**Kick-off: dual-slider spot welding head**

Battery repairers and small pack builders weld nickel strip to cells with a separate pulse supply. They need a hand-held head with two electrodes side by side, each giving way on its own, so that both press properly on an uneven cell. We expect to sell 400 a year.

Targets:
- At most 170 mm long with electrodes, 46 mm wide, 25 mm high and 400 g without cables.
- Each electrode gives way at least 4 mm alone and returns unaided. Its moving parts weigh 150 g at most, so that it follows the softening strip.
- Force at firing is set separately for each tip, from 12 to 24 N.
- The pulse is triggered only when both tips are loaded, after 1 to 2 mm of give.
- The gap between tips can be set from 2 to 4.5 mm.
- Head resistance is at most 0.4 milliohm. Pulses reach 2,000 A at 6 V, usually for 5 ms and at most 20 ms, about 30 times a minute.
- At least 0.5 mm of plastic or air separates the two live sides behind the electrodes.
- A user leaning 100 N on one tip does no damage.

It must fit:
- welding needles 3 mm in diameter and 30 mm long, with 1.5 mm domed tips, which customers already stock;
- M6 ring lugs up to 3 mm thick, on heavy cables that can pull 10 N sideways;
- a 3.5 mm mono phone plug, 14 mm long, carrying a trigger signal of up to 12 V and 50 mA;
- a flat press slide, by four M3 screws; the slide is drilled to suit.

It works on a dry indoor bench, with some dust and weld spatter.

We are a small tool builder with turning, milling, sheet-metal work, printing and an electronics bench. Outside suppliers cover castings, mouldings, plating, springs, circuit boards, extrusions, heat treatment and catalogue components.

---

**What the loads ask for**

The tips need 12 to 24 N each, but a lean puts 100 N on one. A cable pulls 10 N sideways behind the housing. That pull must not eat into the tip force, so friction matters as much as strength.

**1. Two separate straight slides**

Two needles on one sprung block would be simpler, but on an uneven cell the high one takes all the force. A rocker under one spring shares the force, but gives only one setting. I give each needle its own slide and spring. Straight travel also keeps the tip gap constant through the stroke.

The slides lie side by side. Stacked, two bars with their guides would need about 2 x 17 mm of height, and the limit is 25 mm.

**2. Ball guides carry the cable pull**

Bars sliding directly in a plastic housing would need no guides. But 10 N at the lug, 11.5 mm behind a 103.5 mm housing, gives about 12 N of bearing reactions. At a friction coefficient of 0.25 that costs 3 N, a quarter of the lowest setting.

I use size 7 miniature guides. The 40 mm rail is screwed to the bar and moves; the carriage is screwed to the housing. Size 9 carriages are 20 mm wide: with a 1 mm web and the same 6 mm of side walls the housing would be 47 mm wide, over the limit. Size 7 gives 41 mm.

The worst yaw is 10 N x 76 mm from the cable plus 100 N x 7.3 mm from the offset tip, about 1.5 Nm. The guide's catalogue rating is about 2.8 Nm.

**3. The slider is the conductor**

A fixed conductor with a flexible braid would lighten the slider, but it adds joints and a part that fatigues. I let the whole bar move, with the lug at one end and the needle at the other.

- Section: 10 x 10 mm copper. An M6 cross thread leaves 2 mm each side; an 8 mm bar would leave 1 mm. A 12 mm bar alone weighs over 150 g.
- Moving mass: bar 108 g, rail 9 g, needle and small parts about 8 g, so about 125 g.
- Resistance: 127.5 mm of copper over about 91 mm² is 24 microhm a bar. A needle adds about 110. Both sides together make 0.27 milliohm before contacts.
- Brass bars would add about 0.13 milliohm and use up the whole allowance.

**4. Slanted needles close an 18 mm spacing**

Two 17 mm carriages and a 1 mm web put the bars 18 mm apart. Parallel needles could never reach a 2 mm gap, so each bore slants 15 degrees inward. At 10 degrees, a 2 mm gap would need the needle's full 30 mm outside the bar. At 15 degrees it needs 20.3 mm; 15.4 mm out gives 4.5 mm.

An M3 set screw holds each needle. At 0.5 Nm it clamps with about 0.5 / (0.2 x 0.003) = 830 N. Friction of 0.15 on two faces holds 250 N against the 100 N lean.

**5. Spring force from the rear**

The spring is 0.9 mm wire, 6 mm outside, with 12 active coils and 25 mm free length: 4.2 N/mm. An M3 adjuster in a trapped nut moves its seat 4.5 mm in nine turns.

- Preload: 0.5 to 5 mm of compression, 2 to 21 N.
- At firing, 1.5 mm later: 8 to 27 N.
- At highest setting and full stroke: 10 mm, 42 N, about 950 MPa in the wire. The spring is then 15 mm long, against 12.6 mm solid.

Acetal seats and strikers insulate the spring's ends. Closed bores before and behind the nut hold it 0.6 mm above the live bar.

**6. Stops that spare the guide**

At rest the rail's front end lies against its pocket. After 5 mm, a step under the bar meets a sill in the lower shell. With 100 N on the tip and the softest setting, the sill takes 77 N on about 12 mm², or 6 MPa.

**7. A trigger that overtravel cannot crush**

A switch at the end of the stroke would take the lean. Instead, a 35 degree ramp on each striker pushes a roller lever aside, then its flank slides past. The two normally open switches are in series with the jack on one board, so there are no loose wires and both tips must move.

**8. An insulating housing**

The guides are live. Aluminium would need insulators at the carriages and stops; acetal needs none. The height adds up as floor 1.9, gap 0.3, bar 10, guide 8 less 1.2 sunk in the bar, and roof 4.5: 23.5 mm. Wings on the raised top give the outer carriage screws their full roof.

**Making 400 a year**

- Shells: milled from acetal plate. A mould would serve only 400 pairs a year and would have to core out the 7.4 mm rib. Pockets open to the parting face, with round inside corners and relieved corners for the jack and nuts.
- Bars: sawn from drawn copper, milled, drilled, tapped, reamed and nickel-plated. The 3.04 mm bore allows for plating.
- Strikers and spring seats: milled acetal.
- Springs: coiled music wire with closed ends.
- Board: etched and routed FR4, soldered on the bench.
- Bought: guides, needles, switches, jack, adjusters, nuts, dowels, screws and tapes.

**Closing the case around two sprung sliders**

1. Solder jack and switches to the board. Screw it into the inverted upper shell and drop in the adjuster nuts.
2. Screw each rail into its bar with the carriage at mid rail, clear of the end holes. Add striker, spring and seat. Wind one turn of 12 mm polyimide tape round the bar, starting 16 mm from its rear end.
3. Lay in both sliders, squeezing each spring 0.5 mm, and start the adjusters.
4. Press the dowels into the lower shell and close it.
5. Turn over, press the carriages against the central web and tighten their screws. Fit the case screws.
6. Clamp the needles at equal length and fit the terminal screws. Set the forces on a scale and test trigger and insulation.

**Check against the brief**

- Size: met; 154 mm long at the 2 mm gap, 41 wide, 23.5 high; about 43 wide across the taped lugs.
- Mass: met; about 350 g, or 355 g with the tape on the lugs.
- Travel: met, 5 mm. Unaided return with stiff cables: to be tested; at 12 N firing force the preload is only about 6 N.
- Moving mass: met; about 128 g with tape, without lug.
- Force: met by calculation, 8 to 27 N; to be set on a scale. It rises 4.2 N for each millimetre of unevenness or push past the trip point.
- Trigger: only with both sliders displaced, met. Trip at about 1.5 mm: to be tested with the switches.
- Gap: met, 2 to 4.5 mm. It changes 0.5 mm per millimetre of needle length, so worn needles must be reset in pairs.
- Resistance: to be tested; 0.13 milliohm remains for the contacts.
- Duty: missed in long runs of 20 ms pulses; at the usual 5 ms, to be tested. At 2,000 A and 5 ms the metal loses about 2.7 W; continuous 20 ms pulses make 11 W, and nothing cools the head. Over 0.015 m² of housing at about 10 W/m²K that is some 70 K of rise, too hot to hold. A thermostat in the trigger line would fire a pulse if it closed again under pressed tips. Instead, the housing's top is engraved, 0.2 mm deep, with a limit of seven 20 ms pulses a minute in long runs, which heat it no more than 30 of 5 ms. That falls short of the brief's 30 a minute, so the miss stays open: those who set the brief must still be asked whether the limit will do. If it won't, the head needs cooling.
- Insulation: met; the thinnest place is the 1 mm web.
- 100 N lean: to be tested. Four M2 screws at about 200 N each, with friction of 0.2 at 7.2 mm radius, grip the carriage against roughly 1.15 Nm of yaw, and the web must take the rest of the 1.5 Nm. Acetal may creep under their heads, so the web's load with the grip gone must be worked out before release.
- Lugs: met; a 3 mm lug leaves 9 mm of thread engaged.
- Needles and plug: met; 3.04 mm bores and a 3.5 mm jack, 14 mm deep.
- Trigger signal: met; the switches are rated 30 V and 0.1 A.
- Press slide: met; four 3.2 mm holes on 34 x 46 mm. The slide must not reach under the live bars and lugs outside the housing, as the bars stand only 2.2 mm above it.
- Bench use: dust and spatter are to be tested; the case is unsealed and relies on the guides' wipers.

The carriage screw heads are live, so a metal bracket must go on the underside. A ring or hex key across the heads, or across the bars behind the housing, could burn a hand at 2,000 A. With a 3.5 mm roof the heads would lie 0.2 mm below the top face, and a ring 22 mm across dips 0.16 mm into their 3.7 mm bores. The 4.5 mm roof puts them 1.2 mm down. The slanted bar ends, which stand up to 14 mm out of the housing's front, are just as live and still bare: they need an insulating cover, not yet drawn, that lets the bars slide and leaves the needle screws in reach.

The brief gives the lugs' thickness but not their width, so a sleeve of fixed shape might not fit. Instead, a roll of self-fusing silicone tape, 0.5 mm thick, comes in the box. Once the cables are on, the user winds two layers round each bar end and lug, from the housing back onto the cable's insulation, and presses them down on the bar. They take 1 mm of the 2 mm under the adjuster and clear a phone plug 10 mm across. The instructions forbid any pulse before both sides are wound.

The 5 mm of bar that the stroke pushes out of the housing carries one turn of polyimide tape, 0.06 mm thick, within its 0.3 mm of play. How both tapes stick and wear is to be tested before release. The model leaves out the tapes and the engraving.

design.py (build123d, millimetres) builds the pieces and their assembly, and ends with product, the parts list, where each made piece names the folder of its shop programs. Its other words: bodies: what moves as one, the first standing still; joins: how the copies of a body hold; joints: a tree, each at 0 in the pose drawn; after: joints that move first; holds_by: the pair that keeps a setting, or hand, or load; stops: copies that meet at the end of a range; followers: pushed along until they touch; springs: their two ends; order: each copy with the way it comes from, and how far; show: about six seconds of the product at work; comes_out: pulls right out; part_of: the larger machine; seat: steadied by a rider; yearly: how many are made in a year; spec: the ratings, loads, sizes and flows of such a product.

FILE: design.py
"""Dual-slider spot welding head: two sprung copper bars on ball guides in an acetal case.

The cables come to the rear (y = 0); the needles stand out of the front.
"""
from math import radians, tan

from build123d import *


# Case; heights in both shells count from the parting face
LENGTH, WIDTH, CORNER_R = 103.5, 41, 3
UPPER_H, LOWER_H, LAND_H = 11, 12.5, 2
SCALLOPS = [(17, 30), (38, 55), (59, 75), (83, 95.5)]
SCALLOP_DEPTH, SCALLOP_ANGLE, BLEND_R = 1, 30, 3.5
LAND_W, LAND_R, BEVEL = 27, 1.5, 1.2
WING_X, WING_ROOT, WING_TIP = 19.4, 22, 13.5
PAD_W = 32
EAR_ROOT, EAR_TIP = 11, 3.5  # the pad widens under each mounting hole
CASE_X, CORNER_Y, CENTRE_YS, MOUNT_YS = 17, 5, (30, 79), (33.5, 79.5)
CASE_SCREW, CASE_HOLE, CASE_BORE, MOUNT_HOLE = 2.5, 2.7, 5.5, 3.2
CORNER_SEAT, CENTRE_SEAT = 1.5, 7.5
BOSS_D = 4.6  # round the rear centre screw: it passes through the board and seats on the lower shell's rib
CORNERS = [(s * CASE_X, y) for s in (1, -1) for y in (CORNER_Y, LENGTH - CORNER_Y)]
CENTRES = [(0, y) for y in CENTRE_YS]
MOUNTS = [(s * CASE_X, y) for s in (1, -1) for y in MOUNT_YS]  # for four M3 screws into a press slide
DOWELS = [(17.7, 12), (0, 95)]  # they keep the channels in line with the guides
DOWEL_D, DOWEL_L, DOWEL_IN, DOWEL_TIGHT, DOWEL_PILOT, DOWEL_DRILLED = 2.5, 8, 4.5, 0.05, 2.3, 5
WALL, SNUG, FIT, RUN = 1.5, 0.03, 0.2, 0.3  # rear wall; play of aligned, seated and moving parts
POCKET_R, GROOVE_R, RELIEF_D = 1.5, 3, 1.5

# Bars
BAR_X, BAR_W, BAR_H, BAR_REAR, BAR_R, BAR_EDGE = 9, 10, 10, -18, 1, 0.3
BAR_Z = -RUN - BAR_H / 2
TERMINAL_D, TERMINAL_Y, TERMINAL_L, LUG_GAP = 6, -11.5, 12, 2  # M6 x 1, for ring lugs with a 6.4 hole
STROKE, SILL_Y, SILL_H = 5, 97.5, 1.5  # a step under each bar stops on a sill at the front of its channel
STEP_YS = (SILL_Y - GROOVE_R - RUN, LENGTH + STROKE)

# Needles: stock 3 mm ones. They converge, so their length sets the gap between the tips: 2.7 as drawn, 5 at 14.5 out, 2 at 20.3
NEEDLE_X, BAR_FRONT, NEEDLE_DROP, NEEDLE_ANGLE = 6.8, 116, 1, 15  # mouth and slant of the bore
NEEDLE_D, NEEDLE_L, NEEDLE_IN, TIP_D, TIP_L, TAPER_L = 3, 30, 11, 1.5, 3, 2
BORE_D, BORE_DEPTH, BORE_PILOT, BORE_DRILLED, BORE_MOUTH = 3.04, 16, 2.8, 16.5, 3.4  # reamed, 3.03 once plated
GRUB_D, GRUB_L, GRUB_PITCH, GRUB_BACK, GRUB_THREAD, GRUB_DEPTH = 3, 5, 0.5, 4.5, 5.4, 6.2
GRUB_CORE, GRUB_IN = GRUB_D - GRUB_PITCH, BAR_H / 2 + NEEDLE_DROP - NEEDLE_D / 2

# Guides: size 7 miniature rail and carriage (MGN7C), four M2 on 12 x 8
RAIL_W, RAIL_H, RAIL_L, RAIL_PITCH, RAIL_FOOT, RAIL_Y, RAIL_SINK = 7, 4.8, 40, 15, 2.5, 47.5, 1.2
BLOCK_W, BLOCK_L, GUIDE_H, BLOCK_THREAD = 17, 22.5, 8, 2.5
BLOCK_ROOM_L, BLOCK_RELIEF, WAY_DEPTH = 26.5, 0.5, 4
GUIDE_PLAY = 0.12  # room beside rail and carriage; each is pushed against one wall as it is screwed down
BLOCK_Y, BLOCK_GRID = 59.5, [(x, y) for x in (6, -6) for y in (-4, 4)]
M2, M2_HOLE, M2_CORE, M2_BORE, M2_BORE_DEPTH = 2, 2.2, 1.6, 3.7, 2.5  # the carriage screw heads are live: they lie 1.2 mm below the top
M2_PITCH, M2_THREAD, M2_DRILLED = 0.4, 5.1, 5.9
RAIL_Z = -RUN - RAIL_SINK
ROOF_Z = RAIL_Z + GUIDE_H
RAIL_YS = [RAIL_Y + RAIL_L / 2 + k * RAIL_PITCH for k in (-1, 1)]  # the end holes; the carriage covers the middle one
BLOCK_SCREWS = [(s * BAR_X + x, BLOCK_Y + y) for s in (1, -1) for x, y in BLOCK_GRID]

# Force setting
AXIS_Z, ADJUSTER_D, ADJUSTER_PITCH, ADJUSTER_OUT, ADJUSTER_SLOT = 3.2, 3, 0.5, 3, 3.2
ADJUSTER_L, ADJUSTER_HOLE = 20, 3.1  # a closed bore on each side of the nut carries screw and nut clear of the bar
NUT_AF, NUT_L, NUT_Y, NUT_DEPTH = 5, 5, 3.5, 6.2
FORCE_OUT, FORCE_IN = 3, 1.5  # travel of the seat to the rear and front walls of its bay
SEAT_W, SEAT_L, SEAT_LEAD, SOCKET_DEPTH, SOCKET_MOUTH = 9, 4.5, 0.8, 3, 3.6
SPIGOT_D, SPIGOT_L, STEM_L = 4, 3, 11  # the striker's spigot and the seat's long stem keep the spring straight
SPRING_D, SPRING_WIRE, SPRING_COILS, SPRING_FREE = 6, 0.9, 12, 25  # 4.2 N/mm: fires at 8 to 27 N
STRIKER_L, CAM_W, CAM_H, RAMP_L = 7.5, 8.8, 7.7, 2
STRIKER_HOLE_Y, STRIKER_BORE, STRIKER_SEAT, TONGUE_W = 4, 4, 4.5, RAIL_W - 0.05
STRIKER_Y, SPIGOT_Z, TONGUE_H = RAIL_Y - STRIKER_L, AXIS_Z - RAIL_Z, RAIL_SINK + FIT
CAM_FLANK = [(SPRING_D / 2, 0), (CAM_W / 2, RAMP_L), (CAM_W / 2, STRIKER_L)]
BAR_SCREWS = [(0, y) for y in (STRIKER_Y + STRIKER_HOLE_Y, *RAIL_YS)]
SEAT_Y = ADJUSTER_L - ADJUSTER_OUT - SOCKET_DEPTH
SPRING_Y = SEAT_Y + SEAT_L
SPRING_FITTED = STRIKER_Y - SPRING_Y

# Trigger: a board with the socket for a 3.5 mm phone plug and two normally open switches in series
JACK_Z, JACK_NOSE, JACK_BORE, JACK_OUT = 4.9, 4.8, 3.6, 1
JACK_W, JACK_L, JACK_H, PLUG_L = 6, 12.5, 5.4, 14
SWITCH_W, SWITCH_L, SWITCH_H, SWITCH_Y = 3, 8.6, 4.8, 37.6
PIVOT_X, PIVOT_Y, LEVER_L, LEVER_W, LEVER_ANGLE, ROLLER_R = 2.9, 7.8, 6, 2.4, 13, 1
BOARD_W, BOARD_T, BOARD_YS, BOARD_SCREWS = 8, 1.6, (WALL + FIT, 47), [(0, 24), (0, 34.5)]
JACK_PINS, SWITCH_PINS, PIN_D, PIN_L, PIN_HOLE = [(0, 3), (0, 10.5)], [(1.1, 1.8), (1.1, 6.8)], 0.6, 2.5, 0.8
PIN_WAY_W, PIN_WAY_DEPTH = 4.4, 2
BOARD_TOP, BOSS_HOLE = RUN + BOARD_T, BOSS_D + RUN
SWITCH_Z = BOARD_TOP + SWITCH_H / 2
PADS = {"J1": [(x, WALL + y) for x, y in JACK_PINS],
        "SW1": [(x, SWITCH_Y + y) for x, y in SWITCH_PINS], "SW2": [(-x, SWITCH_Y + y) for x, y in SWITCH_PINS]}

# Rooms, mirrored about x = 0: centre x, width, from y, to y, depth
CARRIAGE_ROOM = (BAR_X + GUIDE_PLAY / 2, BLOCK_W + GUIDE_PLAY, BLOCK_Y - BLOCK_ROOM_L / 2, BLOCK_Y + BLOCK_ROOM_L / 2)
POCKETS = {  # in the upper shell
    "carriage seat": (*CARRIAGE_ROOM, ROOF_Z),  # the web between the two poles aligns the guides
    "slide way": (BAR_X, BAR_W, BLOCK_Y, RAIL_Y + RAIL_L, WAY_DEPTH),  # its front end stops the rail
    "striker way": (BAR_X - POCKET_R / 2, BAR_W + POCKET_R, STRIKER_Y - STROKE - 1, BLOCK_Y, ROOF_Z),
    "spring channel": (BAR_X, SPRING_D + 2 * FIT, SEAT_Y, STRIKER_Y, ROOF_Z),
    "seat bay": (0, 2 * (BAR_X + POCKET_R) + SEAT_W, SEAT_Y - FORCE_OUT, SPRING_Y + FORCE_IN, ROOF_Z),
    "board bay": (0, BOARD_W + FIT, WALL, BOARD_YS[1] + FIT, BOARD_TOP),
    "switch bay": (0, 2 * BAR_X, SWITCH_Y - RUN, CARRIAGE_ROOM[2] + POCKET_R, BOARD_TOP + SWITCH_H + RUN),
}
SEATS = {  # for square parts, with relieved corners
    "jack seat": (0, JACK_W + FIT, WALL, WALL + JACK_L + FIT, BOARD_TOP + JACK_H + FIT),
    "nut seat": (BAR_X, NUT_AF + FIT / 2, NUT_Y, NUT_Y + NUT_L + FIT, NUT_DEPTH),
}
NOTCHES = {  # in the rear wall
    "jack notch": (0, JACK_NOSE + FIT, -WALL, 2 * WALL, BOARD_TOP + JACK_H + FIT),
    "adjuster notch": (BAR_X, ADJUSTER_SLOT, -WALL, WALL, AXIS_Z + ADJUSTER_SLOT / 2),
}
CHANNELS = {  # in the lower shell
    "sill": (BAR_X, BAR_W + 2 * RUN, SILL_Y - 2 * GROOVE_R, LENGTH + 2 * GROOVE_R, -2 * BAR_Z - SILL_H),
    "bar channel": (BAR_X, BAR_W + 2 * RUN, -2 * GROOVE_R, SILL_Y, -2 * BAR_Z),
}
RELIEFS = {  # in the lower shell
    "relief under the carriage": (*CARRIAGE_ROOM, BLOCK_RELIEF),
    "relief for the jack pins and board screw": (0, PIN_WAY_W, WALL, BOARD_SCREWS[0][1] + PIN_WAY_W / 2, PIN_WAY_DEPTH),
    "relief for the switch pins and board screw": (0, PIN_WAY_W, BOARD_SCREWS[1][1] - PIN_WAY_W / 2, BOARD_YS[1] - 1, PIN_WAY_DEPTH),
}
RAIL_GROOVE = (0, RAIL_W + GUIDE_PLAY, SEAT_Y - FORCE_OUT, RAIL_Y + RAIL_L + GROOVE_R, RAIL_SINK)  # in the bar: aligns the rail, clears the spring

UP = (Align.CENTER, Align.CENTER, Align.MIN)
DOWN = (Align.CENTER, Align.CENTER, Align.MAX)


def both_sides(right):
    return right + [(-x, y) for x, y in reversed(right)]


def room(x, width, y0, y1, radius):
    with BuildSketch() as plan:
        with Locations(*{(s * x, (y0 + y1) / 2) for s in (1, -1)}):
            RectangleRounded(width, y1 - y0, radius)
    return plan.sketch


def relieved_room(x, width, y0, y1):
    with BuildSketch() as plan:
        with Locations(*{(s * x, (y0 + y1) / 2) for s in (1, -1)}):
            Rectangle(width, y1 - y0)
            with GridLocations(width, y1 - y0 - RELIEF_D, 2, 2):
                Circle(RELIEF_D / 2)
    return plan.sketch


def case_outline():
    edge, run = WIDTH / 2, SCALLOP_DEPTH / tan(radians(SCALLOP_ANGLE)) / 2
    floor = edge - SCALLOP_DEPTH
    grip = [p for a, b in SCALLOPS for p in ((edge, a - run), (floor, a + run), (floor, b - run), (edge, b + run))]
    with BuildSketch() as outline:
        Polygon(*both_sides([(edge, 0), *grip, (edge, LENGTH)]), align=None)
        fillet([v for v in outline.vertices() if 0 < v.Y < LENGTH], BLEND_R)
        ends = outline.vertices().group_by(Axis.Y)
        fillet(ends[0] + ends[-1], CORNER_R)
    return outline.sketch


def land_outline():
    edge = LAND_W / 2
    wing = [(edge, BLOCK_Y - WING_ROOT / 2), (WING_X, BLOCK_Y - WING_TIP / 2),
            (WING_X, BLOCK_Y + WING_TIP / 2), (edge, BLOCK_Y + WING_ROOT / 2)]
    with BuildSketch() as outline:
        Polygon(*both_sides([(edge, 0), *wing, (edge, LENGTH)]), align=None)
        fillet([v for v in outline.vertices() if 0 < v.Y < LENGTH and abs(v.X) < CASE_X], BLEND_R)
        ends = outline.vertices().group_by(Axis.Y)
        fillet(ends[0] + ends[-1], LAND_R)
    return outline.sketch


def pad_outline():
    edge = PAD_W / 2
    ears = [p for y in MOUNT_YS for p in ((edge, y - EAR_ROOT / 2), (WING_X, y - EAR_TIP / 2),
                                          (WING_X, y + EAR_TIP / 2), (edge, y + EAR_ROOT / 2))]
    with BuildSketch() as outline:
        Polygon(*both_sides([(edge, 0), *ears, (edge, LENGTH)]), align=None)
        fillet([v for v in outline.vertices() if 0 < v.Y < LENGTH], BLEND_R)
    return outline.sketch


def make_upper_shell():
    case, land = case_outline(), land_outline()
    with BuildPart() as shell:
        extrude(land, UPPER_H)
        chamfer(shell.edges().group_by(Axis.Z)[-1], BEVEL)
        extrude(case, UPPER_H - LAND_H)
        for s in (1, -1):  # one long bevel over shoulder and wing
            split(bisect_by=Plane((s * WIDTH / 2, 0, UPPER_H - LAND_H - BEVEL), z_dir=(s, 0, 1)), keep=Keep.BOTTOM)
        for rooms, radius in ((POCKETS, POCKET_R), (NOTCHES, RELIEF_D / 2)):
            for *plan, depth in rooms.values():
                extrude(room(*plan, radius), depth, mode=Mode.SUBTRACT)
        for *plan, depth in SEATS.values():
            extrude(relieved_room(*plan), depth, mode=Mode.SUBTRACT)
        with Locations(CENTRES[0]):
            Cylinder(BOSS_D / 2, BOARD_TOP, align=UP)
        with Locations(Plane.XZ), Locations((BAR_X, AXIS_Z), (-BAR_X, AXIS_Z)):
            Hole(ADJUSTER_HOLE / 2, SEAT_Y)
        with Locations(*[Plane((x, y, BOARD_TOP), z_dir=(0, 0, -1)) for x, y in BOARD_SCREWS]):
            CounterBoreHole(M2_CORE / 2, M2 / 2, M2_THREAD, M2_DRILLED)
        with Locations(*[Plane(place, z_dir=(0, 0, -1)) for place in DOWELS]):
            CounterBoreHole(DOWEL_PILOT / 2, (DOWEL_D + SNUG) / 2, DOWEL_IN, DOWEL_DRILLED)
        with Locations((0, 0, UPPER_H)):
            with Locations(*CORNERS):
                CounterBoreHole(CASE_HOLE / 2, CASE_BORE / 2, UPPER_H - CORNER_SEAT)
            with Locations(*CENTRES):
                CounterBoreHole(CASE_HOLE / 2, CASE_BORE / 2, UPPER_H - CENTRE_SEAT)
            with Locations(*BLOCK_SCREWS):
                CounterBoreHole(M2_HOLE / 2, M2_BORE / 2, M2_BORE_DEPTH)
            with Locations(*MOUNTS):
                Hole(MOUNT_HOLE / 2)
    return shell.part


def make_lower_shell():
    case, pad = case_outline(), pad_outline()
    with BuildPart() as shell:
        extrude(case, LAND_H - LOWER_H)
        extrude(pad, -LOWER_H)
        for rooms, radius in ((CHANNELS, GROOVE_R), (RELIEFS, POCKET_R)):
            for *plan, depth in rooms.values():
                extrude(room(*plan, radius), -depth, mode=Mode.SUBTRACT)
        with Locations(*DOWELS):
            CounterBoreHole(DOWEL_PILOT / 2, (DOWEL_D - DOWEL_TIGHT) / 2, DOWEL_IN, DOWEL_DRILLED)
        with Locations(*CORNERS, *CENTRES):  # tapped, as the walls have no room for nuts
            Hole(CASE_SCREW / 2)
        with Locations(*MOUNTS):
            Hole(MOUNT_HOLE / 2)
    return shell.part


def needle_way(side):
    return Vector(0, 1).rotate(Axis.Z, side * NEEDLE_ANGLE)


def in_bore(side, depth):
    """A point on the needle's axis, in its bar's frame."""
    return Vector(side * (NEEDLE_X - BAR_X), BAR_FRONT, -NEEDLE_DROP) - needle_way(side) * depth


def bar_outline(side):
    half, slope = BAR_W / 2, tan(radians(NEEDLE_ANGLE))
    front = [(x, BAR_FRONT + (x + BAR_X - NEEDLE_X) * slope) for x in (half, -half)]  # square to the needle
    with BuildSketch() as outline:
        Polygon((-half, BAR_REAR), (half, BAR_REAR), *front, align=None)
        fillet(outline.vertices(), BAR_R)
        if side < 0:
            mirror(about=Plane.YZ, mode=Mode.REPLACE)
    return outline.sketch


def make_bar(side):
    """About its own centre line; side is 1 for the right bar, -1 for the left."""
    outline = bar_outline(side)
    with BuildPart() as bar:
        extrude(outline, BAR_H / 2, both=True)
        levels = bar.edges().group_by(Axis.Z)
        chamfer(levels[0] + levels[-1], BAR_EDGE)
        bed = Pos(Z=BAR_H / 2 - RAIL_SINK)
        extrude(bed * room(*RAIL_GROOVE[:4], GROOVE_R), RAIL_SINK, mode=Mode.SUBTRACT)
        with Locations(bed), Locations(*BAR_SCREWS):
            CounterBoreHole(M2_CORE / 2, M2 / 2, M2_THREAD, M2_DRILLED)
        with Locations((0, sum(STEP_YS) / 2, -BAR_H / 2)):
            Box(BAR_W, STEP_YS[1] - STEP_YS[0], SILL_H, align=UP, mode=Mode.SUBTRACT)
        with Locations(Plane((0, TERMINAL_Y, 0), z_dir=(1, 0, 0))):
            Hole(TERMINAL_D / 2)
        with Locations(Plane(in_bore(side, 0), z_dir=needle_way(side))):
            CounterSinkHole(BORE_D / 2, BORE_MOUTH / 2, BORE_DEPTH, 90)
            Hole(BORE_PILOT / 2, BORE_DRILLED)
        with Locations(in_bore(side, GRUB_BACK) + (0, 0, NEEDLE_DROP + BAR_H / 2)):
            CounterBoreHole(GRUB_CORE / 2, GRUB_D / 2, GRUB_THREAD, GRUB_DEPTH)
    return bar.part


def make_right_bar():
    return make_bar(1)


def make_left_bar():
    return make_bar(-1)


def make_striker():
    """Takes the spring on its spigot. Its ramp trips the switch after 1.5 mm, and its flank holds it so."""
    with BuildPart() as striker:
        with BuildSketch():
            Polygon(*both_sides(CAM_FLANK), align=None)
        extrude(amount=CAM_H)
        with Locations((TONGUE_W, STRIKER_L / 2), (-TONGUE_W, STRIKER_L / 2)):  # leaves a tongue for the bar's groove
            Box(TONGUE_W, STRIKER_L, TONGUE_H, align=UP, mode=Mode.SUBTRACT)
        with Locations(Plane((0, 0, SPIGOT_Z), z_dir=(0, -1, 0))):
            Cylinder(SPIGOT_D / 2, SPIGOT_L, align=UP)
        with Locations((0, STRIKER_HOLE_Y, CAM_H)):
            CounterBoreHole(M2_HOLE / 2, STRIKER_BORE / 2, CAM_H - STRIKER_SEAT)
    return striker.part


def make_spring_seat():
    """Rides on the adjuster's tip. It is wider than the spring's channel, so it stops the adjuster; the chamfer leads it into its bay."""
    with BuildPart() as seat:
        Box(SEAT_W, SPRING_D, SEAT_L, align=UP)
        chamfer(seat.edges().group_by(Axis.Z)[0], SEAT_LEAD)
        Cylinder(SPIGOT_D / 2, SEAT_L + STEM_L, align=UP)
        chamfer(seat.edges().group_by(Axis.Z)[-1], SEAT_LEAD)
        with Locations(Plane.YX):
            CounterSinkHole(ADJUSTER_HOLE / 2, SOCKET_MOUTH / 2, SOCKET_DEPTH, 90)
    return seat.part


def make_spring():
    with BuildPart() as spring:
        Cylinder(SPRING_D / 2, SPRING_FITTED, align=UP)
        Hole(SPRING_D / 2 - SPRING_WIRE)
    return spring.part


def make_trigger_board():
    outline = room(0, BOARD_W, *BOARD_YS, POCKET_R)
    with BuildPart() as board:
        extrude(outline, BOARD_T)
        for places, d in ((BOARD_SCREWS, M2_HOLE), (CENTRES[:1], BOSS_HOLE), (sum(PADS.values(), []), PIN_HOLE)):
            with Locations(*places):
                Hole(d / 2)
    return board.part


def make_needle():
    shank, tip = NEEDLE_D / 2, TIP_D / 2
    with BuildPart() as needle:
        with BuildSketch(Plane.XZ):
            with BuildLine():
                Polyline((0, NEEDLE_L), (0, 0), (shank, 0), (shank, NEEDLE_L - TIP_L - TAPER_L), (tip, NEEDLE_L - TIP_L), (tip, NEEDLE_L - tip))
                RadiusArc((0, NEEDLE_L), (tip, NEEDLE_L - tip), tip)
            make_face()
        revolve()
        chamfer(needle.edges().group_by(Axis.Z)[0], 0.3)
    return needle.part


def rail_section(play=0):
    with BuildSketch() as section:
        Rectangle(RAIL_W + 2 * play, RAIL_H + play, align=(Align.CENTER, Align.MIN))
        with Locations((RAIL_W / 2, 3.3), (-RAIL_W / 2, 3.3)):  # ball tracks
            Circle(0.7 - play, mode=Mode.SUBTRACT)
    return Plane.XZ * section.sketch


def make_rail():
    section = rail_section()
    with BuildPart() as rail:
        extrude(section, RAIL_L / 2, both=True)
        with Locations((0, 0, RAIL_H)), GridLocations(0, RAIL_PITCH, 1, 3):
            CounterBoreHole(1.2, 2.1, RAIL_H - RAIL_FOOT)
    return rail.part


def make_carriage():
    section = rail_section(0.02)
    with BuildPart() as carriage:
        with Locations((0, 0, GUIDE_H)):
            Box(BLOCK_W, 13.5, 6.5, align=DOWN)
            with Locations((0, 0, -0.2)):  # return caps and wipers
                Box(BLOCK_W - 0.4, BLOCK_L, 6.3, align=DOWN)
            with Locations(*BLOCK_GRID):
                Hole(M2 / 2, BLOCK_THREAD)
        extrude(section, BLOCK_L, both=True, mode=Mode.SUBTRACT)
    return carriage.part


def make_jack():
    with BuildPart() as jack:
        with Locations((0, JACK_L / 2)):
            Box(JACK_W, JACK_L, JACK_H, align=UP)
        with Locations(Plane((0, -WALL - JACK_OUT, JACK_Z - BOARD_TOP), z_dir=(0, 1, 0))):
            Cylinder(JACK_NOSE / 2, WALL + JACK_OUT, align=UP)
            Hole(JACK_BORE / 2, PLUG_L)
        fillet(jack.edges().group_by(Axis.Y)[0], 0.2)
        with Locations(*JACK_PINS):
            Cylinder(PIN_D / 2, PIN_L, align=DOWN)
    return jack.part


def make_switch(side):
    """Lies on its side; side is 1 for pins bent to the right, -1 to the left."""
    with BuildPart() as switch:
        Box(SWITCH_W, SWITCH_L, SWITCH_H, align=(Align.MIN, Align.MIN, Align.CENTER))
        with Locations((0, 0, -side * (SWITCH_H + PIN_L) / 2)), Locations(*SWITCH_PINS):
            Cylinder(PIN_D / 2, PIN_L)
        with Locations((PIVOT_X, PIVOT_Y)):
            Cylinder(0.52, LEVER_W + 0.1, mode=Mode.SUBTRACT)
    return switch.part


def make_switch_lever():
    with BuildPart() as lever:
        with BuildSketch():
            with Locations((0.4, -LEVER_L / 2)):
                Rectangle(0.2, LEVER_L)
            with Locations((0.5, -LEVER_L)):  # the strip ends in a half round
                Circle(ROLLER_R)
                Circle(ROLLER_R - 0.2, mode=Mode.SUBTRACT)
            split(bisect_by=Plane.YZ.offset(0.3))
            Circle(0.5)
        extrude(amount=LEVER_W / 2, both=True)
    return lever.part


def make_nut():
    with BuildPart() as nut:
        with BuildSketch():
            RegularPolygon(NUT_AF / 2, 6, major_radius=False, rotation=30)
            Circle(ADJUSTER_D / 2, mode=Mode.SUBTRACT)
        extrude(amount=NUT_L)
    return nut.part


def make_dowel():
    with BuildPart() as dowel:
        Cylinder(DOWEL_D / 2, DOWEL_L, align=UP)
        chamfer(dowel.edges().filter_by(GeomType.CIRCLE), DOWEL_D / 10)
    return dowel.part


def make_screw(d, length, head_d=0, head_h=0, key=0, rim=0):
    """No head gives a set screw, a rim a domed head, no key a cross recess."""
    with BuildPart() as screw:
        Cylinder(d / 2, length, align=DOWN)
        chamfer(screw.edges().group_by(Axis.Z)[0], d / 10)
        if rim:
            crown = 0.62 * (key or d)
            with BuildSketch(Plane.XZ):
                with BuildLine():
                    Polyline((crown, head_h), (0, head_h), (0, 0), (head_d / 2, 0), (head_d / 2, rim))
                    RadiusArc((crown, head_h), (head_d / 2, rim), head_d / 2)
                make_face()
            revolve()
        elif head_d:
            Cylinder(head_d / 2, head_h, align=UP)
        with BuildSketch(Plane.XY.offset(head_h)):
            if key:
                RegularPolygon(key / 2, 6, major_radius=False)
            else:
                Rectangle(1.1 * d, d / 4)
                Rectangle(d / 4, 1.1 * d)
        extrude(amount=-0.6 * (head_h or d), mode=Mode.SUBTRACT)
    return screw.part


def point(x, y, z):
    """From the parting face to the floor's frame."""
    return [x, y, LOWER_H + z]


def at(x=0, y=0, z=0):
    return Pos(*point(x, y, z))


def on_needle(side, depth, up=0):
    return point(*(in_bore(side, depth) + (side * BAR_X, 0, BAR_Z + up)))


SIDES = [(1, 1, "Right"), (2, -1, "Left")]  # copy number, sign of x, name

if __name__ == "__main__":
    forward, rearward, pair = Rot(X=-90), Rot(X=90), (1, -1)
    switches = [at(0, SWITCH_Y, SWITCH_Z) * Rot(Y=turn) for turn in (0, 180)]
    rail, carriage, striker, needle = make_rail(), make_carriage(), make_striker(), make_needle()
    spring, seat, nut, dowel, lever = make_spring(), make_spring_seat(), make_nut(), make_dowel(), make_switch_lever()
    terminal = make_screw(TERMINAL_D, TERMINAL_L, 10.5, 3.3, key=4, rim=0.5)
    block_screw = make_screw(M2, 4, 3.5, 1.3, key=1.3, rim=0.3)
    rail_screw, board_screw, striker_screw = (make_screw(M2, length, 3.8, 2, key=1.5) for length in (6, 6, 8))
    corner_screw, centre_screw = (make_screw(CASE_SCREW, length, 5, 2.1, rim=0.9) for length in (10, 16))
    adjuster, grub = make_screw(ADJUSTER_D, ADJUSTER_L, key=1.5), make_screw(GRUB_D, GRUB_L, key=1.5)
    assembly = Compound(children=[
        at() * make_upper_shell(),  # Upper shell-1
        at() * make_lower_shell(),  # Lower shell-1
        at(BAR_X, 0, BAR_Z) * make_right_bar(),  # Right bar-1
        at(-BAR_X, 0, BAR_Z) * make_left_bar(),  # Left bar-1
        *[Pos(*on_needle(s, NEEDLE_IN)) * Rot(Z=s * NEEDLE_ANGLE) * forward * needle for s in pair],  # Needle
        *[Pos(*on_needle(s, GRUB_BACK, NEEDLE_D / 2 + GRUB_L)) * grub for s in pair],  # Needle screw
        *[at(s * (BAR_X + BAR_W / 2 + LUG_GAP), TERMINAL_Y, BAR_Z) * Rot(Y=s * 90) * terminal for s in pair],  # Terminal screw
        *[at(s * BAR_X, RAIL_Y + RAIL_L / 2, RAIL_Z) * rail for s in pair],  # Rail
        *[at(s * BAR_X, y, RAIL_Z + RAIL_FOOT) * rail_screw for s in pair for y in RAIL_YS],  # Rail screw
        *[at(s * BAR_X, BLOCK_Y, RAIL_Z) * carriage for s in pair],  # Carriage
        *[at(x, y, UPPER_H - M2_BORE_DEPTH) * block_screw for x, y in BLOCK_SCREWS],  # Carriage screw
        *[at(s * BAR_X, STRIKER_Y, RAIL_Z) * striker for s in pair],  # Striker
        *[at(s * BAR_X, STRIKER_Y + STRIKER_HOLE_Y, RAIL_Z + STRIKER_SEAT) * striker_screw for s in pair],  # Striker screw
        *[at(s * BAR_X, SPRING_Y, AXIS_Z) * forward * spring for s in pair],  # Spring
        *[at(s * BAR_X, SEAT_Y, AXIS_Z) * forward * seat for s in pair],  # Spring seat
        *[at(s * BAR_X, -ADJUSTER_OUT, AXIS_Z) * rearward * adjuster for s in pair],  # Adjuster
        *[at(s * BAR_X, NUT_Y, AXIS_Z) * forward * nut for s in pair],  # Adjuster nut
        at(z=RUN) * make_trigger_board(),  # Trigger board-1
        *[at(x, y, RUN) * Rot(X=180) * board_screw for x, y in BOARD_SCREWS],  # Board screw
        at(0, WALL, BOARD_TOP) * make_jack(),  # Jack-1
        switches[0] * make_switch(1),  # Right switch-1
        switches[1] * make_switch(-1),  # Left switch-1
        switches[0] * Pos(PIVOT_X, PIVOT_Y) * Rot(Z=LEVER_ANGLE) * lever,  # Right switch lever-1
        switches[1] * Pos(PIVOT_X, PIVOT_Y) * Rot(Z=LEVER_ANGLE) * lever,  # Left switch lever-1
        *[at(x, y, -DOWEL_IN) * dowel for x, y in DOWELS],  # Dowel
        *[at(x, y, CORNER_SEAT) * corner_screw for x, y in CORNERS],  # Corner screw
        *[at(x, y, CENTRE_SEAT) * centre_screw for x, y in CENTRES],  # Centre screw
    ])


def copies(name, count, first=1):
    return [f"{name}-{k}" for k in range(first, first + count)]


def put(names, way, travel=25, **more):
    return {"put": names, "from": way, "travel": travel, **more}


def slider_steps(n, s, side):
    return [{"put": [f"{side} bar-1"]},
            put([f"Rail-{n}", f"Carriage-{n}"], ABOVE),
            put(copies("Rail screw", 2, 2 * n - 1), ABOVE, aside={f"Carriage-{n}": [0, RAIL_Y + RAIL_L / 2 - BLOCK_Y, 0]}),  # to mid rail
            put([f"Striker-{n}"], ABOVE),
            put([f"Striker screw-{n}"], ABOVE),
            *[put([f"{name}-{n}"], BEHIND) for name in ("Spring", "Spring seat")]]


ABOVE, BELOW, BEHIND, FRONT = [0, 0, 1], [0, 0, -1], [0, -1, 0], [0, 1, 0]
GUIDE = {"bought": "miniature linear ball guide MGN7C, rail 40 long", "material": "steel", "finish": "steel"}
MICROSWITCH = "microswitch 8.6 x 4.8 x 3 with simulated roller lever, normally open, 30 V 0.1 A"
ACETAL = {"material": "acetal (POM)", "finish": "#262428 plastic"}
PLATED = {"material": "copper ETP", "finish": "nickel"}

product = {
    "name": "Dual-slider spot welding head",
    "yearly": 400,
    "part_of": "battery spot welder",
    "pieces": {
        "Upper shell": {"folder": "upper_shell", **ACETAL},
        "Lower shell": {"folder": "lower_shell", **ACETAL},
        "Right bar": {"folder": "right_bar", **PLATED},
        "Left bar": {"folder": "left_bar", **PLATED},
        "Striker": {"folder": "striker", **ACETAL},
        "Spring seat": {"folder": "spring_seat", **ACETAL},
        "Spring": {"folder": "spring", "material": "spring steel", "finish": "steel"},
        "Trigger board": {"folder": "trigger_board", "material": "FR4", "finish": "black plastic"},
        "Needle": {"bought": "spot welding needle 3 x 30, tip 1.5, alumina-dispersion copper C15760",
                   "material": "copper C15760", "finish": "copper", "grams": 1.7},
        "Rail": {**GUIDE, "grams": 9},
        "Carriage": {**GUIDE, "grams": 10, "threads": [
            {"male": False, "d": M2, "pitch": M2_PITCH, "from": [x, y, GUIDE_H], "to": [x, y, GUIDE_H - BLOCK_THREAD]} for x, y in BLOCK_GRID]},
        "Jack": {"bought": "3.5 mm mono jack socket with board pins, 30 V 0.5 A", "material": "PBT", "finish": "black plastic", "grams": 1},
        **{f"{side} {part}": {"bought": f"{MICROSWITCH}, {side.lower()}-angled pins", "material": material, "finish": finish, "grams": grams}
           for n, s, side in SIDES for part, material, finish, grams in (
               ("switch", "PBT", "black plastic", 0.3), ("switch lever", "stainless steel", "stainless steel", 0.05))},
        "Adjuster": {"bought": "flat-point socket set screw M3x20 with nylon locking patch", "material": "stainless steel", "finish": "stainless steel",
                     "grams": 0.9, "threads": [{"male": True, "d": ADJUSTER_D, "pitch": ADJUSTER_PITCH, "from": [0, 0, 0], "to": [0, 0, -ADJUSTER_L]}]},
        "Adjuster nut": {"bought": "hexagon spacer nut M3x5, 5 across flats", "material": "brass", "finish": "brass", "grams": 0.7,
                         "threads": [{"male": False, "d": ADJUSTER_D, "pitch": ADJUSTER_PITCH, "from": [0, 0, 0], "to": [0, 0, NUT_L]}]},
        "Terminal screw": {"bought": "ISO7380 M6x12", "finish": "nickel"},
        "Needle screw": {"bought": "ISO4026 M3x5", "finish": "stainless steel"},
        "Rail screw": {"bought": "ISO4762 M2x6"},  # M2 screws in metal go in with threadlocker
        "Board screw": {"bought": "ISO4762 M2x6"},
        "Dowel": {"bought": "ISO2338 2.5x8"},
        "Striker screw": {"bought": "ISO4762 M2x8"},
        "Carriage screw": {"bought": "button head socket screw M2x4", "material": "steel", "finish": "blackened steel", "grams": 0.15,
                           "threads": [{"male": True, "d": M2, "pitch": M2_PITCH, "from": [0, 0, 0], "to": [0, 0, -4]}]},
        "Corner screw": {"bought": "ISO7045 M2.5x10", "finish": "blackened steel"},
        "Centre screw": {"bought": "ISO7045 M2.5x16", "finish": "blackened steel"},
    },
    "bodies": {"case": ["Upper shell-1", "Lower shell-1"], **{f"{side} {body}": names for n, s, side in SIDES for body, names in {
        "slider": [f"{side} bar-1", *copies("Rail screw", 2, 2 * n - 1),
                   *[f"{name}-{n}" for name in ("Rail", "Striker", "Striker screw")]],
        "needle": [f"Needle-{n}"],
        "needle screw": [f"Needle screw-{n}"],
        "adjuster": [f"Adjuster-{n}"],
        "seat": [f"Spring seat-{n}"],
        "terminal": [f"Terminal screw-{n}"],
        "lever": [f"{side} switch lever-1"]}.items()}},
    "joins": [*[[name, "Lower shell-1", "press"] for name in copies("Dowel", len(DOWELS))],
              *[[name, "Trigger board-1", "solder"] for name in ("Jack-1", "Right switch-1", "Left switch-1")]],
    "joints": [joint for n, s, side in SIDES for joint in (
        {"name": f"{side} slide", "type": "slide", "on": "case", "moves": f"{side} slider",
         "at": point(s * BAR_X, BLOCK_Y, RAIL_Z + RAIL_H / 2), "axis": BEHIND, "range": [0, STROKE]},
        {"name": f"{side} force", "type": "screw", "on": "case", "moves": f"{side} adjuster", "comes_out": True,
         "at": point(s * BAR_X, NUT_Y, AXIS_Z), "axis": FRONT, "pitch": ADJUSTER_PITCH,
         "range": [travel / ADJUSTER_PITCH * 360 for travel in (NUT_Y + ADJUSTER_OUT - ADJUSTER_L, FORCE_IN)],
         "holds_by": [f"Adjuster-{n}", f"Adjuster nut-{n}"]},
        {"name": f"{side} preload", "type": "slide", "on": "case", "moves": f"{side} seat",
         "at": point(s * BAR_X, SEAT_Y, AXIS_Z), "axis": FRONT, "range": [-FORCE_OUT, FORCE_IN]},
        {"name": f"{side} needle clamp", "type": "screw", "on": f"{side} slider", "moves": f"{side} needle screw", "comes_out": True,
         "at": on_needle(s, GRUB_BACK, NEEDLE_D), "axis": BELOW, "pitch": GRUB_PITCH, "range": [-GRUB_IN / GRUB_PITCH * 360, 0]},
        {"name": f"{side} needle length", "type": "slide", "on": f"{side} slider", "moves": f"{side} needle", "comes_out": True,
         "at": on_needle(s, GRUB_BACK), "axis": list(needle_way(s)), "range": [NEEDLE_IN - BORE_DEPTH, NEEDLE_IN],
         "after": {f"{side} needle clamp": -360}, "holds_by": [f"Needle screw-{n}", f"Needle-{n}"]},
        {"name": f"{side} lug clamp", "type": "screw", "on": f"{side} slider", "moves": f"{side} terminal", "comes_out": True,
         "at": point(s * BAR_X, TERMINAL_Y, BAR_Z), "axis": [-s, 0, 0], "pitch": 1, "range": [(LUG_GAP - TERMINAL_L) * 360, LUG_GAP * 360]},
        {"name": f"{side} trigger", "type": "hinge", "on": "case", "moves": f"{side} lever",
         "at": point(s * PIVOT_X, SWITCH_Y + PIVOT_Y, SWITCH_Z), "axis": [0, 0, -s], "range": [0, LEVER_ANGLE + 1]})],
    "stops": [{"joint": f"{side} {joint}", "at": end, "between": meet} for n, s, side in SIDES for joint, end, meet in (
        ("slide", 0, [f"Rail-{n}", "Upper shell-1"]), ("slide", STROKE, [f"{side} bar-1", "Lower shell-1"]),
        ("preload", -FORCE_OUT, [f"Spring seat-{n}", "Upper shell-1"]), ("preload", FORCE_IN, [f"Spring seat-{n}", "Upper shell-1"]),
        ("force", FORCE_IN / ADJUSTER_PITCH * 360, [f"Adjuster-{n}", f"Spring seat-{n}"]))],  # the seat then lies on the shell
    "followers": [{"joint": f"{side} {joint}", "between": meet, "toward": -1} for n, s, side in SIDES for joint, meet in (
        ("trigger", [f"{side} switch lever-1", f"Striker-{n}"]), ("preload", [f"Spring seat-{n}", f"Adjuster-{n}"]))],
    "springs": [{"copy": f"Spring-{n}", "from": [f"{side} seat", point(s * BAR_X, SPRING_Y, AXIS_Z)],
                 "to": [f"{side} slider", point(s * BAR_X, STRIKER_Y, AXIS_Z)]} for n, s, side in SIDES],
    "order": [
        {"put": ["Upper shell-1"]},  # on its back until the lower shell is on
        {"group": "trigger", "steps": [{"put": ["Trigger board-1"]}, put(["Jack-1"], ABOVE),
                                       *[put([f"{side} switch-1", f"{side} switch lever-1"], ABOVE) for n, s, side in SIDES]]},
        put(["@trigger"], BELOW),
        put(copies("Board screw", len(BOARD_SCREWS)) + copies("Adjuster nut", 2), BELOW),
        *[step for n, s, side in SIDES for step in ({"group": side, "steps": slider_steps(n, s, side)}, put([f"@{side}"], BELOW))],
        put(copies("Adjuster", 2), BEHIND),  # started now, turned in once the case is shut: until then the springs press with 2 N
        {"group": "bottom", "steps": [{"put": ["Lower shell-1"]}, put(copies("Dowel", len(DOWELS)), ABOVE)]},
        put(["@bottom"], BELOW),
        put(copies("Carriage screw", len(BLOCK_SCREWS)), ABOVE),
        put(copies("Corner screw", len(CORNERS)) + copies("Centre screw", len(CENTRES)), ABOVE),
        *[put([f"Needle-{n}"], list(needle_way(s)), BORE_DEPTH) for n, s, side in SIDES],
        put(copies("Needle screw", 2), ABOVE),
        *[put([f"Terminal screw-{n}"], [s, 0, 0]) for n, s, side in SIDES]],
    "show": [
        {"move": {"Right force": 720, "Left force": 720}, "seconds": 1.2},
        {"move": {"Right slide": 2}, "seconds": 0.7},
        {"move": {"Right slide": STROKE, "Left slide": STROKE - 2}, "seconds": 1},
        {"move": {"Right slide": 0, "Left slide": 0}, "seconds": 0.8},
        {"move": {"Right slide": STROKE, "Left slide": STROKE}, "seconds": 1.2},
        {"move": {"Right slide": 0, "Left slide": 0}, "seconds": 0.8}],
    "spec": {
        "size": [round(in_bore(1, NEEDLE_IN - NEEDLE_L).Y - BAR_REAR), WIDTH, LOWER_H + UPPER_H], "grams": 350, "volts": 6,  # of the weld pulse
        "mates": [[f"{side} bar-1", "M6"] for n, s, side in SIDES],
        "work": [{"drive": f"{side} slide", "by": "hand", "out": f"{side} slide", "travel": STROKE, "newtons": 25} for n, s, side in SIDES],
        "loads": [{"on": f"Needle-{n}", "newtons": 100, "way": BEHIND} for n, s, side in SIDES]  # leaned on, on one tip
        + [{"joint": f"{side} slide", "newtons": 250} for n, s, side in SIDES]},  # a hand's full force on the stops
}
